We build rear axles for light trucks and need a new bearing for the head end of the drive pinion.
It is a single-row tapered roller bearing, running against a smaller opposed one that we already have.

1. Volume: 300,000 a year, spares included.
2. Pinion seat: for a 47.625 mm bore (ABMA 19.2 inch series), 0.02 to 0.06 mm interference, ground over 31 mm. The fillet under the pinion head is 2.5 mm.
3. Housing seat: for a 95.25 mm outside diameter, 0.025 to 0.075 mm interference, 24 mm deep. The shoulder has a 78 mm bore and a 1.5 mm fillet.
4. Housing shoulder to the shim under the pinion head: 31 mm, within 0.2 mm. Nothing may project past either face.
5. Hard service: 20 kN of thrust towards the housing shoulder together with 15 kN radial. The opposed bearing takes reverse thrust, and the pinion nut sets 5.5 kN of preload.
6. Life: 90% must survive 500 million pinion turns at a mean 10 kN thrust and 8 kN radial.
7. Speed: up to 4,500 rpm.
8. Environment: the axle's own gear oil, with extreme-pressure additives, at up to 130 °C for long periods. The axle has the seals.
9. Assembly: housing and pinion are fitted out at separate stations. The part of the bearing that goes on the pinion must survive handling and tipping without losing anything.
10. Cost: no more than 7 euros ex works.

The maker will be a general bearing works with presses, lathes, broaching, grinding, heat treatment, injection moulding, forging, cold heading and finishing. Its regular suppliers cover castings, sintered parts, brass tube, bar, wire, strip, plating and seals.

**Design reasoning**

**What the pinion asks of the bearing**

1. **Two load cases.** Hard service sets the contact pressure and mean load sets the life. Thrust exceeds radial load in both, so the raceway angle matters most.

2. **The envelope is given.** Bore, outside diameter and the 31 mm between seating faces belong to the axle. I choose a 21 mm cup and a 28 mm cone inside them. These widths suit this axle only, so no catalogue bearing will replace it.

**Choosing the angle between thrust and wall**

3. **The cup raceway lies 22° from the axis.** Preload aside, the equivalent load is 0.4 × 8 + 0.4 × cot 22° × 10 = 13.1 kN. For 500 million turns the rating must be 13.1 × 500^0.3 = 85 kN.
   - At 15° the equivalent load rises to 18.1 kN and the rating needed to 117 kN, more than these rollers can give.
   - At 28°, from the same nominal 72 mm at the back face, the raceway would reach 94.3 mm diameter at the front face and leave 0.5 mm of wall.
   - At 22° the wall there keeps 2.4 mm.

4. **One apex.** The cone raceway lies at 16°, the roller axes at 19°, and each roller tapers 3° a side. All these lines meet on the bearing's axis, 89.1 mm behind the cup's back face, so surface speeds match along the whole contact.

**Filling the ring with rollers**

5. **Eighteen rollers, 12.4 mm at the large end and 18.5 mm long.** I estimate a rating of about 100 kN. A thicker roller would take its room from the 2.4 mm at the cup's mouth or from the 3 mm of steel between the cone's undercut and its bore.
   - A nineteenth roller leaves only 0.2 to 0.3 mm between neighbours and cuts the cage bars to about 2 mm.
   - With no cage at all, neighbours would rub and nothing would hold the rollers on the cone.

6. **Worst roller.** 20,000 / (18 × sin 22°) + 2 × 15,000 / (18 × cos 22°) = 4.8 kN. Rollers and both raceways are crowned by 6 microns each, so that no edge bears. I estimate a peak pressure of 1,820 MPa and hold it below 2,000.

7. **Steel.** Rings and rollers are 100Cr6, hardened to 61 HRC and ground on every rolling face.

**Stopping the rollers' endwise push**

8. **The guiding rib is on the cone's large end.** The two contacts on a roller are 6° out of line, which pushes it towards its large end with 4.8 kN × sin 6° = 0.5 kN. A rib on the cup would have to close its mouth, and the pinion half could no longer enter.

9. **Sphere against rib.** The roller's large end is a 110 mm radius sphere. It touches the rib 1.2 mm above the raceway, clear of the roller's 0.7 mm corner. The contact slides at about 2 m/s at 4,500 rpm, so it needs the gear oil. The rib is 2.5 mm high.

**Keeping the pinion half in one piece**

10. **A pressed steel cage, 1.9 mm DC01.** Moulded nylon ages in extreme-pressure oil at 130 °C. The hot additives can attack brass too, and turning and milling 300,000 brass cages works against the 7 euros.

11. **The cage wall lies outside the roller axes.** On the axes, neighbours are only 0.8 to 1.0 mm apart. Further out there is room for bars 2.7 to 2.8 mm wide on the outside (1.9 to 2.1 mm inside, before coining), and the pockets can be narrower than the rollers: by 0.8 mm at the small end and 0.2 mm at the large end.

12. **A small rib on the cone holds the rollers endwise.** A roller must lift 1.9 mm to pass it. The bars' 20° guide faces leave 0.2 mm of play, so with the cage central it can lift 0.2 / sin 20° = 0.6 mm. With the cage pushed fully to one side, one roller can lift twice that, about 1.2 mm, and guide faces pressed only 0.05 mm too wide make that 2 × 0.25 / sin 20° = 1.5 mm. A rib 0.8 mm lower would let it go at 1.05 mm.

13. **The cage is made open.** Its small end is spread by 3° for loading and closed afterwards. The rollers lean out with the wall: their inner corners, 20 mm below its rim, move out 20 × tan 3° = 1.0 mm, and the widened pockets allow about 1.0 mm more. The rib needs 1.8 mm, measured radially.

**Corners that must clear the axle**

14. The cone's bore corner is cut back 2.8 mm radially and 4 mm axially, which clears the 2.5 mm pinion fillet. The cup's 2 mm back corner clears the 1.5 mm housing fillet.

**Making**

- **Cup:** forged as a ring, so the hole is not cut from solid bar. Annealed, turned in two chuckings, hardened, then ground on faces, outside and raceway. The forging needs draft and round corners, and the thin end must not be a knife edge.
- **Cone:** the same route. Wheel run-outs are needed at both ends of the raceway. Our lathe tools don't reach under the large rib, so its dish and relief are ground before hardening, and the guiding face again after.
- **Roller:** cold-headed from wire, as 5.4 million a year call for. The taper gives the die its draft, and the punch leaves a recess in the large end. Then tumbled, hardened and ground on side and sphere.
- **Cage:** blanked, drawn with its wall spread, and its guide faces coined. The pockets are pierced in opposite pairs, in a press that indexes the cage 20° between strokes. Then tumbled.
- **Bought in:** bar, wire and strip only. Shim, nut, oil and seals belong to the axle.

**Assembly**

1. Wash and gauge the pieces; take rollers from one size group.
2. Stand the spread cage on its flange.
3. Lay eighteen rollers into the pockets from inside, small ends down.
4. Lower the cone, small rib first; the rollers give way into the pockets.
5. Close the cage wall in a die.
6. Lower this unit into the cup, check width and free turning, oil and pack.

**Check against the brief**

1. Volume: to be tested. Forging and heading suit it; broaching the pockets would be slower than this volume calls for. Piercing them in pairs takes 9 × 300,000 = 2.7 million strokes a year, or about 11 a minute over 4,000 hours, which is light work for an indexing press. Whether the narrow bars stay straight has to be tried on sample cages before release.
2. Pinion seat: met on nominal sizes; the fit is to be gauged. 47.625 mm bore, 28 mm wide on the 31 mm ground, fillet cleared.
3. Housing seat: met on nominal sizes; the fit is to be gauged. 95.25 mm outside, 21 mm wide in the 24 mm depth, fillet cleared.
4. Width: 31 mm nominal, with the cage 0.5 mm inside the cup's back face (about 0.2 mm at the end of its float) and 3.6 mm inside the cone's. The 0.2 mm tolerance is to be tested by gauging.
5. Hard service: to be tested. Estimated peak 1,820 MPa, or up to 1,970 MPa if all 5.5 kN of preload stayed on.
6. Life: to be tested. With a 100 kN rating, (100 / 13.1)^(10/3) gives about 880 million turns without preload, but only 275 million if all 5.5 kN stayed on. The share that stays must be worked out from both bearings' stiffness and loads; above 2.4 kN, the preload or the rating must change.
7. Speed: to be tested, chiefly for heat at the rib.
8. Oil and 130 °C: all steel, with no seal or plastic; the rings' stability after tempering is to be tested.
9. Handling: to be tested. With the cage fully to one side and its guide faces 0.05 mm too wide, a roller can lift 1.5 mm, against the 1.9 mm that would free it. Closing the cage takes about 4% off the diameter of its small end, which must stay round with its guide faces true. Before release, samples must be loaded, closed, gauged, tipped and shaken.
10. Cost: not costed; the maker's price must be set against the 7 euros. Forged rings, headed rollers and a sheet cage with pierced pockets serve it.

**Weak spots still open**

- The pockets overlap the rollers by only 0.1 mm a side at the large end, so their width tolerance must be set inside that.
- The cage bars are slightly under 1.5 sheet thicknesses wide outside and barely over one inside. If samples bend, the pockets must be narrowed.
- The pocket ends are cut level, so they meet the tilted rollers with an edge, not a face. If that edge wears, they must be cut square to the rollers.
- The relief under the large rib is ground in three laps, which leaves small steps in its root; the fatigue stress there must be worked out.
- Raceways and rollers are ground but not honed. Honing must be added if the oil film at 130 °C works out too thin for a ground surface.

design.py (build123d, millimetres) builds the pieces and their assembly, and ends with product, the parts list, where each made piece names the folder of its shop programs. Its other words: bodies: what moves as one, the first standing still; joints: a tree, each at 0 in the pose drawn; lifts_off: kept on by its weight, or free to be pulled out; couples: gears, screws, belts and cables; order: each copy with the way it comes from, and how far; show: about six seconds of the product at work; set: formed after fitting; part_of: the larger machine; carries: the load of its use; yearly: how many are made in a year; spec: the ratings, loads, sizes and flows of such a product; turn: leaves its place by turning; aside: pushed off its place meanwhile.

FILE: design.py
from math import cos, hypot, pi, radians, sin, sqrt, tan

from build123d import *


# Mounting faces: standard seats, but the axle's own widths, so no catalogue bearing interchanges
OUTSIDE_D = 95.25  # 3 3/4 in housing seat, ABMA 19.2 inch series
BORE_D = 47.625  # 1 7/8 in pinion seat, ABMA 19.2 inch series
WIDTH = 31  # from the cup's back face to the cone's
CUP_WIDTH = 21
CONE_WIDTH = 28

# Raceways and rollers taper to one apex on the axis
CUP_ANGLE = 22
CONE_ANGLE = 16
CUP_SMALL_D = 72  # the raceway at the back face
CROWN = 0.006  # each raceway and each roller falls away toward its ends, so that no edge bears

# Cup
CUP_MOUTH_D, CUP_MOUTH_ANGLE = 90.4, 60  # a shallow chamfer, so that the raceway runs on past the rollers
CUP_FRONT_R, CUP_BACK_R = 0.5, 2
CUP_THROAT_R = 1

# Cone
RIB_D, RIB_WIDTH, RIB_EDGE_R = 73, 5.7, 0.6
RIB_ANGLE = 16.4  # the guiding face, which the rollers' ends touch 1.2 above the raceway
RIB_HEIGHT = 2.5
RELIEF_WIDTH, RELIEF_HEIGHT = 0.75, 0.65  # wheel run-out in the raceway and the large rib, behind the rollers' corners
RELIEF_ANGLE, RELIEF_R = 35, 0.4
SMALL_RIB_D = 59  # a roller must lift 1.9 to pass it
SMALL_RIB_GAP = 0.3  # to the rollers
SMALL_RIB_R, SMALL_RIB_EDGE_R = 0.6, 0.2
UNDERCUT_WIDTH, UNDERCUT_DEPTH, UNDERCUT_R = 1, 0.5, 0.6  # wheel run-out at the small rib
BORE_CORNER_WIDTH, BORE_CORNER_DEPTH = 2.8, 4  # clears the fillet under the pinion head
BORE_CORNER_ANGLE, BORE_CORNER_R = 22, 3
BORE_FRONT_R = 1

ROLLERS = 18
FIRST_ROLLER = 13  # degrees round the axis
ROLLER_D, ROLLER_CORNER_R = 12.4, 0.7
ROLLER_LENGTH = 18.5
ROLLER_END_R = 110  # the sphere that slides on the rib
RECESS_D, RECESS_DEPTH, RECESS_ANGLE, RECESS_R = 6.4, 0.6, 35, 0.5

# Cage
SHEET = 1.9
CAGE_RIM_D, CAGE_RIM_Z = 88.5, 26.7  # the rim's outer edge
CAGE_ANGLE = 20
CAGE_BOTTOM, CAGE_BEND_R, FLANGE_WIDTH = 0.5, 2, 4.5
POCKET_TOP, POCKET_R = 22.4, 0.8  # the pockets' ends are cut level, in opposite pairs
POCKET_BOTTOM = 3.8
SMALL_OVERLAP, LARGE_OVERLAP = 0.4, 0.1  # of each bar over its roller at the two ends, which keeps it in
GUIDE_ANGLE, GUIDE_PLAY = 20, 0.2  # the coined face on each side of a roller
GUIDE_FROM, GUIDE_TO = 1, 2.7  # the coining punch's rib, out from the roller's axis
LOADING_LIFT = 1.95  # how far the rollers give way to the small rib

AXIS_ANGLE = (CUP_ANGLE + CONE_ANGLE) / 2
TAPER = (CUP_ANGLE - CONE_ANGLE) / 2
APEX_Z = -CUP_SMALL_D / 2 / tan(radians(CUP_ANGLE))
CONE_FRONT = WIDTH - CONE_WIDTH

# Distances from the apex
LARGE_END = ROLLER_D / 2 / tan(radians(TAPER))
SMALL_END = LARGE_END - ROLLER_LENGTH
END_CENTRE = LARGE_END - sqrt(ROLLER_END_R**2 - ROLLER_D**2 / 4)
RIB_FACE = END_CENTRE * cos(radians(AXIS_ANGLE - RIB_ANGLE)) + ROLLER_END_R

ROLLER_SMALL_D = 2 * SMALL_END * tan(radians(TAPER))
ROLLER_SEAT = Pos(0, 0, APEX_Z) * Rot(0, AXIS_ANGLE, 0) * Pos(0, 0, SMALL_END)
ROLLER_PLACES = [turn * ROLLER_SEAT for turn in PolarLocations(0, ROLLERS, FIRST_ROLLER)]


def ray(angle, along, out=0):
    """Radius and height of a point along a line from the apex, and out from that line."""
    a = radians(angle)
    return along * sin(a) + out * cos(a), APEX_Z + along * cos(a) - out * sin(a)


def level(angle, z):
    """Where a line from the apex reaches the height z."""
    return (z - APEX_Z) * tan(radians(angle)), z


def rounded(corners, crown=0):
    """A polygon through (x, y) or (x, y, corner radius). Its closing side bulges by crown."""
    plain = [corner[:2] for corner in corners]
    with BuildSketch(mode=Mode.PRIVATE) as outline:
        with BuildLine():
            Polyline(*plain, close=not crown)
            if crown:
                SagittaArc(plain[-1], plain[0], -crown)
        make_face()
        for x, y, radius in (corner for corner in corners if len(corner) == 3):
            fillet(outline.vertices().sort_by_distance((x, y, 0))[0], radius)
    return outline.sketch


def cup_section():
    mouth_width = CUP_MOUTH_D / 2 - level(CUP_ANGLE, CUP_WIDTH)[0]
    mouth_depth = mouth_width / (tan(radians(CUP_MOUTH_ANGLE)) - tan(radians(CUP_ANGLE)))
    return [
        (CUP_SMALL_D / 2 + CROWN, 0, CUP_THROAT_R),  # back face
        (OUTSIDE_D / 2, 0, CUP_BACK_R),  # housing seat
        (OUTSIDE_D / 2, CUP_WIDTH, CUP_FRONT_R),  # front face
        (CUP_MOUTH_D / 2, CUP_WIDTH),  # mouth
        (level(CUP_ANGLE, CUP_WIDTH - mouth_depth)[0] + CROWN, CUP_WIDTH - mouth_depth),  # raceway
    ]


def make_cup():
    with BuildPart() as cup:
        with BuildSketch(Plane.XZ):
            add(rounded(cup_section(), CROWN))
        revolve(axis=Axis.Z)
    return cup.part


def on_rib(height):
    """The point of the large rib's guiding face at a height above the raceway."""
    return ray(RIB_ANGLE, RIB_FACE, height - RIB_FACE * tan(radians(RIB_ANGLE - CONE_ANGLE)))


def cone_section():
    small_rib = SMALL_END - SMALL_RIB_GAP
    small_rib_height = (SMALL_RIB_D / 2 - ray(CONE_ANGLE, small_rib)[0]) / cos(radians(CONE_ANGLE))
    relief_r, relief_z = ray(CONE_ANGLE, RIB_FACE - RELIEF_WIDTH, -CROWN)
    lip_r, lip_z = on_rib(RELIEF_HEIGHT)
    lead = tan(radians(BORE_CORNER_ANGLE))
    rise = (BORE_CORNER_DEPTH - lead * BORE_CORNER_WIDTH) / (1 - lead**2)
    return [
        (relief_r, relief_z),  # relief
        (relief_r, lip_z + (lip_r - relief_r) * tan(radians(RELIEF_ANGLE)), RELIEF_R),
        (lip_r, lip_z),  # guiding face
        on_rib(RIB_HEIGHT),
        (RIB_D / 2, WIDTH - RIB_WIDTH),  # large rib
        (RIB_D / 2, WIDTH, RIB_EDGE_R),  # back face
        (BORE_D / 2 + BORE_CORNER_WIDTH, WIDTH),
        (BORE_D / 2 + lead * rise, WIDTH - BORE_CORNER_DEPTH + rise, BORE_CORNER_R),
        (BORE_D / 2, WIDTH - BORE_CORNER_DEPTH),  # pinion seat
        (BORE_D / 2, CONE_FRONT, BORE_FRONT_R),  # front face
        (SMALL_RIB_D / 2, CONE_FRONT, SMALL_RIB_R),  # small rib
        (*ray(CONE_ANGLE, small_rib, small_rib_height), SMALL_RIB_EDGE_R),
        (*ray(CONE_ANGLE, small_rib, -UNDERCUT_DEPTH), UNDERCUT_R),
        ray(CONE_ANGLE, small_rib + UNDERCUT_WIDTH, -CROWN),  # raceway
    ]


def make_cone():
    with BuildPart() as cone:
        with BuildSketch(Plane.XZ):
            add(rounded(cone_section(), CROWN))
        revolve(axis=Axis.Z)
    return cone.part


def roller_end(r):
    """The point at radius r on a roller's spherical end."""
    return r, END_CENTRE - SMALL_END + sqrt(ROLLER_END_R**2 - r**2)


def roller_section():
    lip = roller_end(RECESS_D / 2)
    floor = lip[1] - RECESS_DEPTH
    return [
        (0, 0),
        (ROLLER_SMALL_D / 2 - CROWN, 0, ROLLER_CORNER_R),  # rolling face
        (*roller_end(ROLLER_D / 2 - CROWN), ROLLER_CORNER_R),  # large end
        lip,
        (RECESS_D / 2 - RECESS_DEPTH * tan(radians(RECESS_ANGLE)), floor, RECESS_R),
        (0, floor),
    ]


def make_roller():
    """It stands on its small end."""
    origin, small, large, lip, foot, middle = (corner[:2] for corner in roller_section())
    with BuildPart() as roller:
        with BuildSketch(Plane.XZ) as section:
            with BuildLine():
                Polyline(lip, foot, middle, origin, small)
                SagittaArc(small, large, -CROWN)
                RadiusArc(large, lip, -ROLLER_END_R)
            make_face()
            for corner, radius in ((small, ROLLER_CORNER_R), (large, ROLLER_CORNER_R), (foot, RECESS_R)):
                fillet(section.vertices().sort_by_distance(corner)[0], radius)
        revolve(axis=Axis.Z)
    return roller.part


def swung(z, spread):
    """The height of a point of the cage's wall while the wall stands open by spread degrees about its rim."""
    return CAGE_RIM_Z - (CAGE_RIM_Z - z) * cos(radians(CAGE_ANGLE - spread)) / cos(radians(CAGE_ANGLE))


def wall_r(z, spread):
    """The radius of the wall's outside."""
    return CAGE_RIM_D / 2 - (CAGE_RIM_Z - z) * tan(radians(CAGE_ANGLE - spread))


def cage_section(spread):
    lean, bottom = radians(CAGE_ANGLE - spread), swung(CAGE_BOTTOM, spread)
    heel = wall_r(bottom, spread)
    return [
        (heel - FLANGE_WIDTH, bottom),  # flange
        (heel, bottom, CAGE_BEND_R + SHEET),  # wall
        (CAGE_RIM_D / 2, CAGE_RIM_Z),  # rim, square to the wall
        (CAGE_RIM_D / 2 - SHEET * cos(lean), CAGE_RIM_Z + SHEET * sin(lean)),
        (wall_r(bottom + SHEET, spread) - SHEET / cos(lean), bottom + SHEET, CAGE_BEND_R),
        (heel - FLANGE_WIDTH, bottom + SHEET),
    ]


def trapezoid(small, large, bottom, top, spread):
    """From a pocket's half widths. The bars keep their section, so the pockets of an open wall are wider."""
    small += (CAGE_RIM_Z - POCKET_BOTTOM) * radians(spread) * sin(pi / ROLLERS)
    large += (CAGE_RIM_Z - POCKET_TOP) * radians(spread) * sin(pi / ROLLERS)
    return [(-small, bottom, POCKET_R), (small, bottom, POCKET_R), (large, top, POCKET_R), (-large, top, POCKET_R)]


def pocket_outline(spread):
    return trapezoid(ROLLER_SMALL_D / 2 - SMALL_OVERLAP, ROLLER_D / 2 - LARGE_OVERLAP, swung(POCKET_BOTTOM, spread), swung(POCKET_TOP, spread), spread)


def coining_rib(spread):
    """Its flanks press a pocket's two guide faces. It runs out under the large ring, so that the punch can withdraw."""
    rim, slope = Pos(CAGE_RIM_D / 2, 0, CAGE_RIM_Z), radians(GUIDE_ANGLE)
    seat = rim * Rot(0, -spread, 0) * rim.inverse() * ROLLER_SEAT
    ring_r = wall_r(swung(POCKET_TOP, spread), spread) - SHEET / cos(radians(CAGE_ANGLE - spread))
    ends = (-GUIDE_PLAY, ROLLER_LENGTH + 2 * POCKET_R)
    with BuildPart(mode=Mode.PRIVATE) as rib:
        for out in (GUIDE_FROM, GUIDE_TO):
            halves = [((SMALL_END + end) * tan(radians(TAPER)) + GUIDE_PLAY) / cos(slope) - out * tan(slope) for end in ends]
            with BuildSketch(seat * Plane.YZ.offset(out).location):
                add(rounded(trapezoid(*halves, *ends, spread)))
        loft(ruled=True)
        Cylinder(ring_r, 2 * WIDTH, rotation=(0, 0, 180), mode=Mode.INTERSECT)
    return rib.part


def make_cage(spread=0):
    """The small end stays spread, by 3 degrees, until the rollers and the cone are in."""
    with BuildPart() as cage:
        with BuildSketch(Plane.XZ):
            add(rounded(cage_section(spread)))
        revolve(axis=Axis.Z)
        with BuildSketch(*[turn * Plane.YZ.location for turn in PolarLocations(0, ROLLERS)]):
            add(rounded(pocket_outline(spread)))
        extrude(amount=CAGE_RIM_D / 2, mode=Mode.SUBTRACT)
        rib = coining_rib(spread)
        with PolarLocations(0, ROLLERS):
            add(rib, mode=Mode.SUBTRACT)
    return cage.part


if __name__ == "__main__":
    roller = make_roller()
    assembly = Compound(children=[
        Location() * make_cup(),  # Cup-1
        Location() * make_cone(),  # Cone-1
        Rot(0, 0, FIRST_ROLLER) * make_cage(),  # Cage-1
        *[place * roller for place in ROLLER_PLACES],  # Roller
    ])

# Turns for one turn of the cone, in pure rolling
CAGE_TURNS = sin(radians(CONE_ANGLE)) / (sin(radians(CONE_ANGLE)) + sin(radians(CUP_ANGLE)))
ROLLER_TURNS = -CAGE_TURNS * sin(radians(CUP_ANGLE)) / sin(radians(TAPER))
THRUST, RADIAL = 20000, 15000  # newtons from the pinion in hard service

SEATS = {f"Roller-{k}": place for k, place in enumerate(ROLLER_PLACES, 1)}
LIFTS = {name: seat.x_axis.direction * LOADING_LIFT for name, seat in SEATS.items()}
UPRIGHT = {"type": "hinge", "at": [0, 0, 0], "axis": [0, 0, 1]}
ROLLING = {"drive": "turn", "friction": True, "planet": True}

product = {
    "name": "Tapered roller bearing",
    "yearly": 300000,
    "part_of": "rear axle",  # its housing holds the cup and its pinion the cone, both by press fits
    "pieces": {
        "Cup": {"folder": "cup", "material": "bearing steel 100Cr6", "finish": "ground steel"},
        "Cone": {"folder": "cone", "material": "bearing steel 100Cr6", "finish": "ground steel"},
        "Roller": {"folder": "roller", "material": "bearing steel 100Cr6", "finish": "ground steel"},
        "Cage": {"folder": "cage", "material": "steel DC01", "finish": "tumbled steel", "set": True},
    },
    "bodies": {"cup": ["Cup-1"], "cone": ["Cone-1"], "cage": ["Cage-1"], **{name.lower(): [name] for name in SEATS}},
    "joints": [
        {"name": "turn", "on": "cup", "moves": "cone", "lifts_off": True, **UPRIGHT},  # it runs on the rollers, and lifts out with them and the cage
        {"name": "cage lag", "on": "cone", "moves": "cage", **UPRIGHT},
        *[{"name": f"spin {name}", "type": "hinge", "on": "cage", "moves": name.lower(), "at": seat.position, "axis": seat.z_axis.direction}
          for name, seat in SEATS.items()],  # the raceways and the large rib guide a roller, and its pocket only spaces it
    ],
    "couples": [  # the axle's preload presses the rollers to both raceways; on the bench, the cone's weight
        {"follows": "cage lag", "ratio": CAGE_TURNS - 1, "between": ["Roller-1", "Cone-1"], **ROLLING},
        *[{"follows": f"spin {name}", "ratio": ROLLER_TURNS, "between": [name, "Cone-1"], **ROLLING} for name in SEATS],
    ],
    "order": [
        {"group": "cone assembly", "steps": [  # the cage stands open for these steps, and is closed after the last
            {"put": ["Cage-1"]},
            *[{"put": [name], "path": [seat.x_axis.direction * -ROLLER_D / 2, seat.z_axis.direction * WIDTH]} for name, seat in SEATS.items()],
            {"put": ["Cone-1"], "from": [0, 0, 1], "travel": WIDTH, "aside": LIFTS},  # the rollers give way into the open pockets
        ]},
        {"put": ["Cup-1"]},
        {"put": ["@cone assembly"], "from": [0, 0, 1], "travel": WIDTH},
    ],
    "show": [{"move": {"turn": 360}, "seconds": 6, "steady": True}],
    "carries": [{"on": ["Cone-1"], "newtons": THRUST}],
    "spec": {
        "size": [OUTSIDE_D, OUTSIDE_D, WIDTH],
        "grams": 940,
        "loads": [{"on": "Cone-1", "newtons": hypot(THRUST, RADIAL), "way": Vector(RADIAL, 0, -THRUST).normalized()}],
    },
}
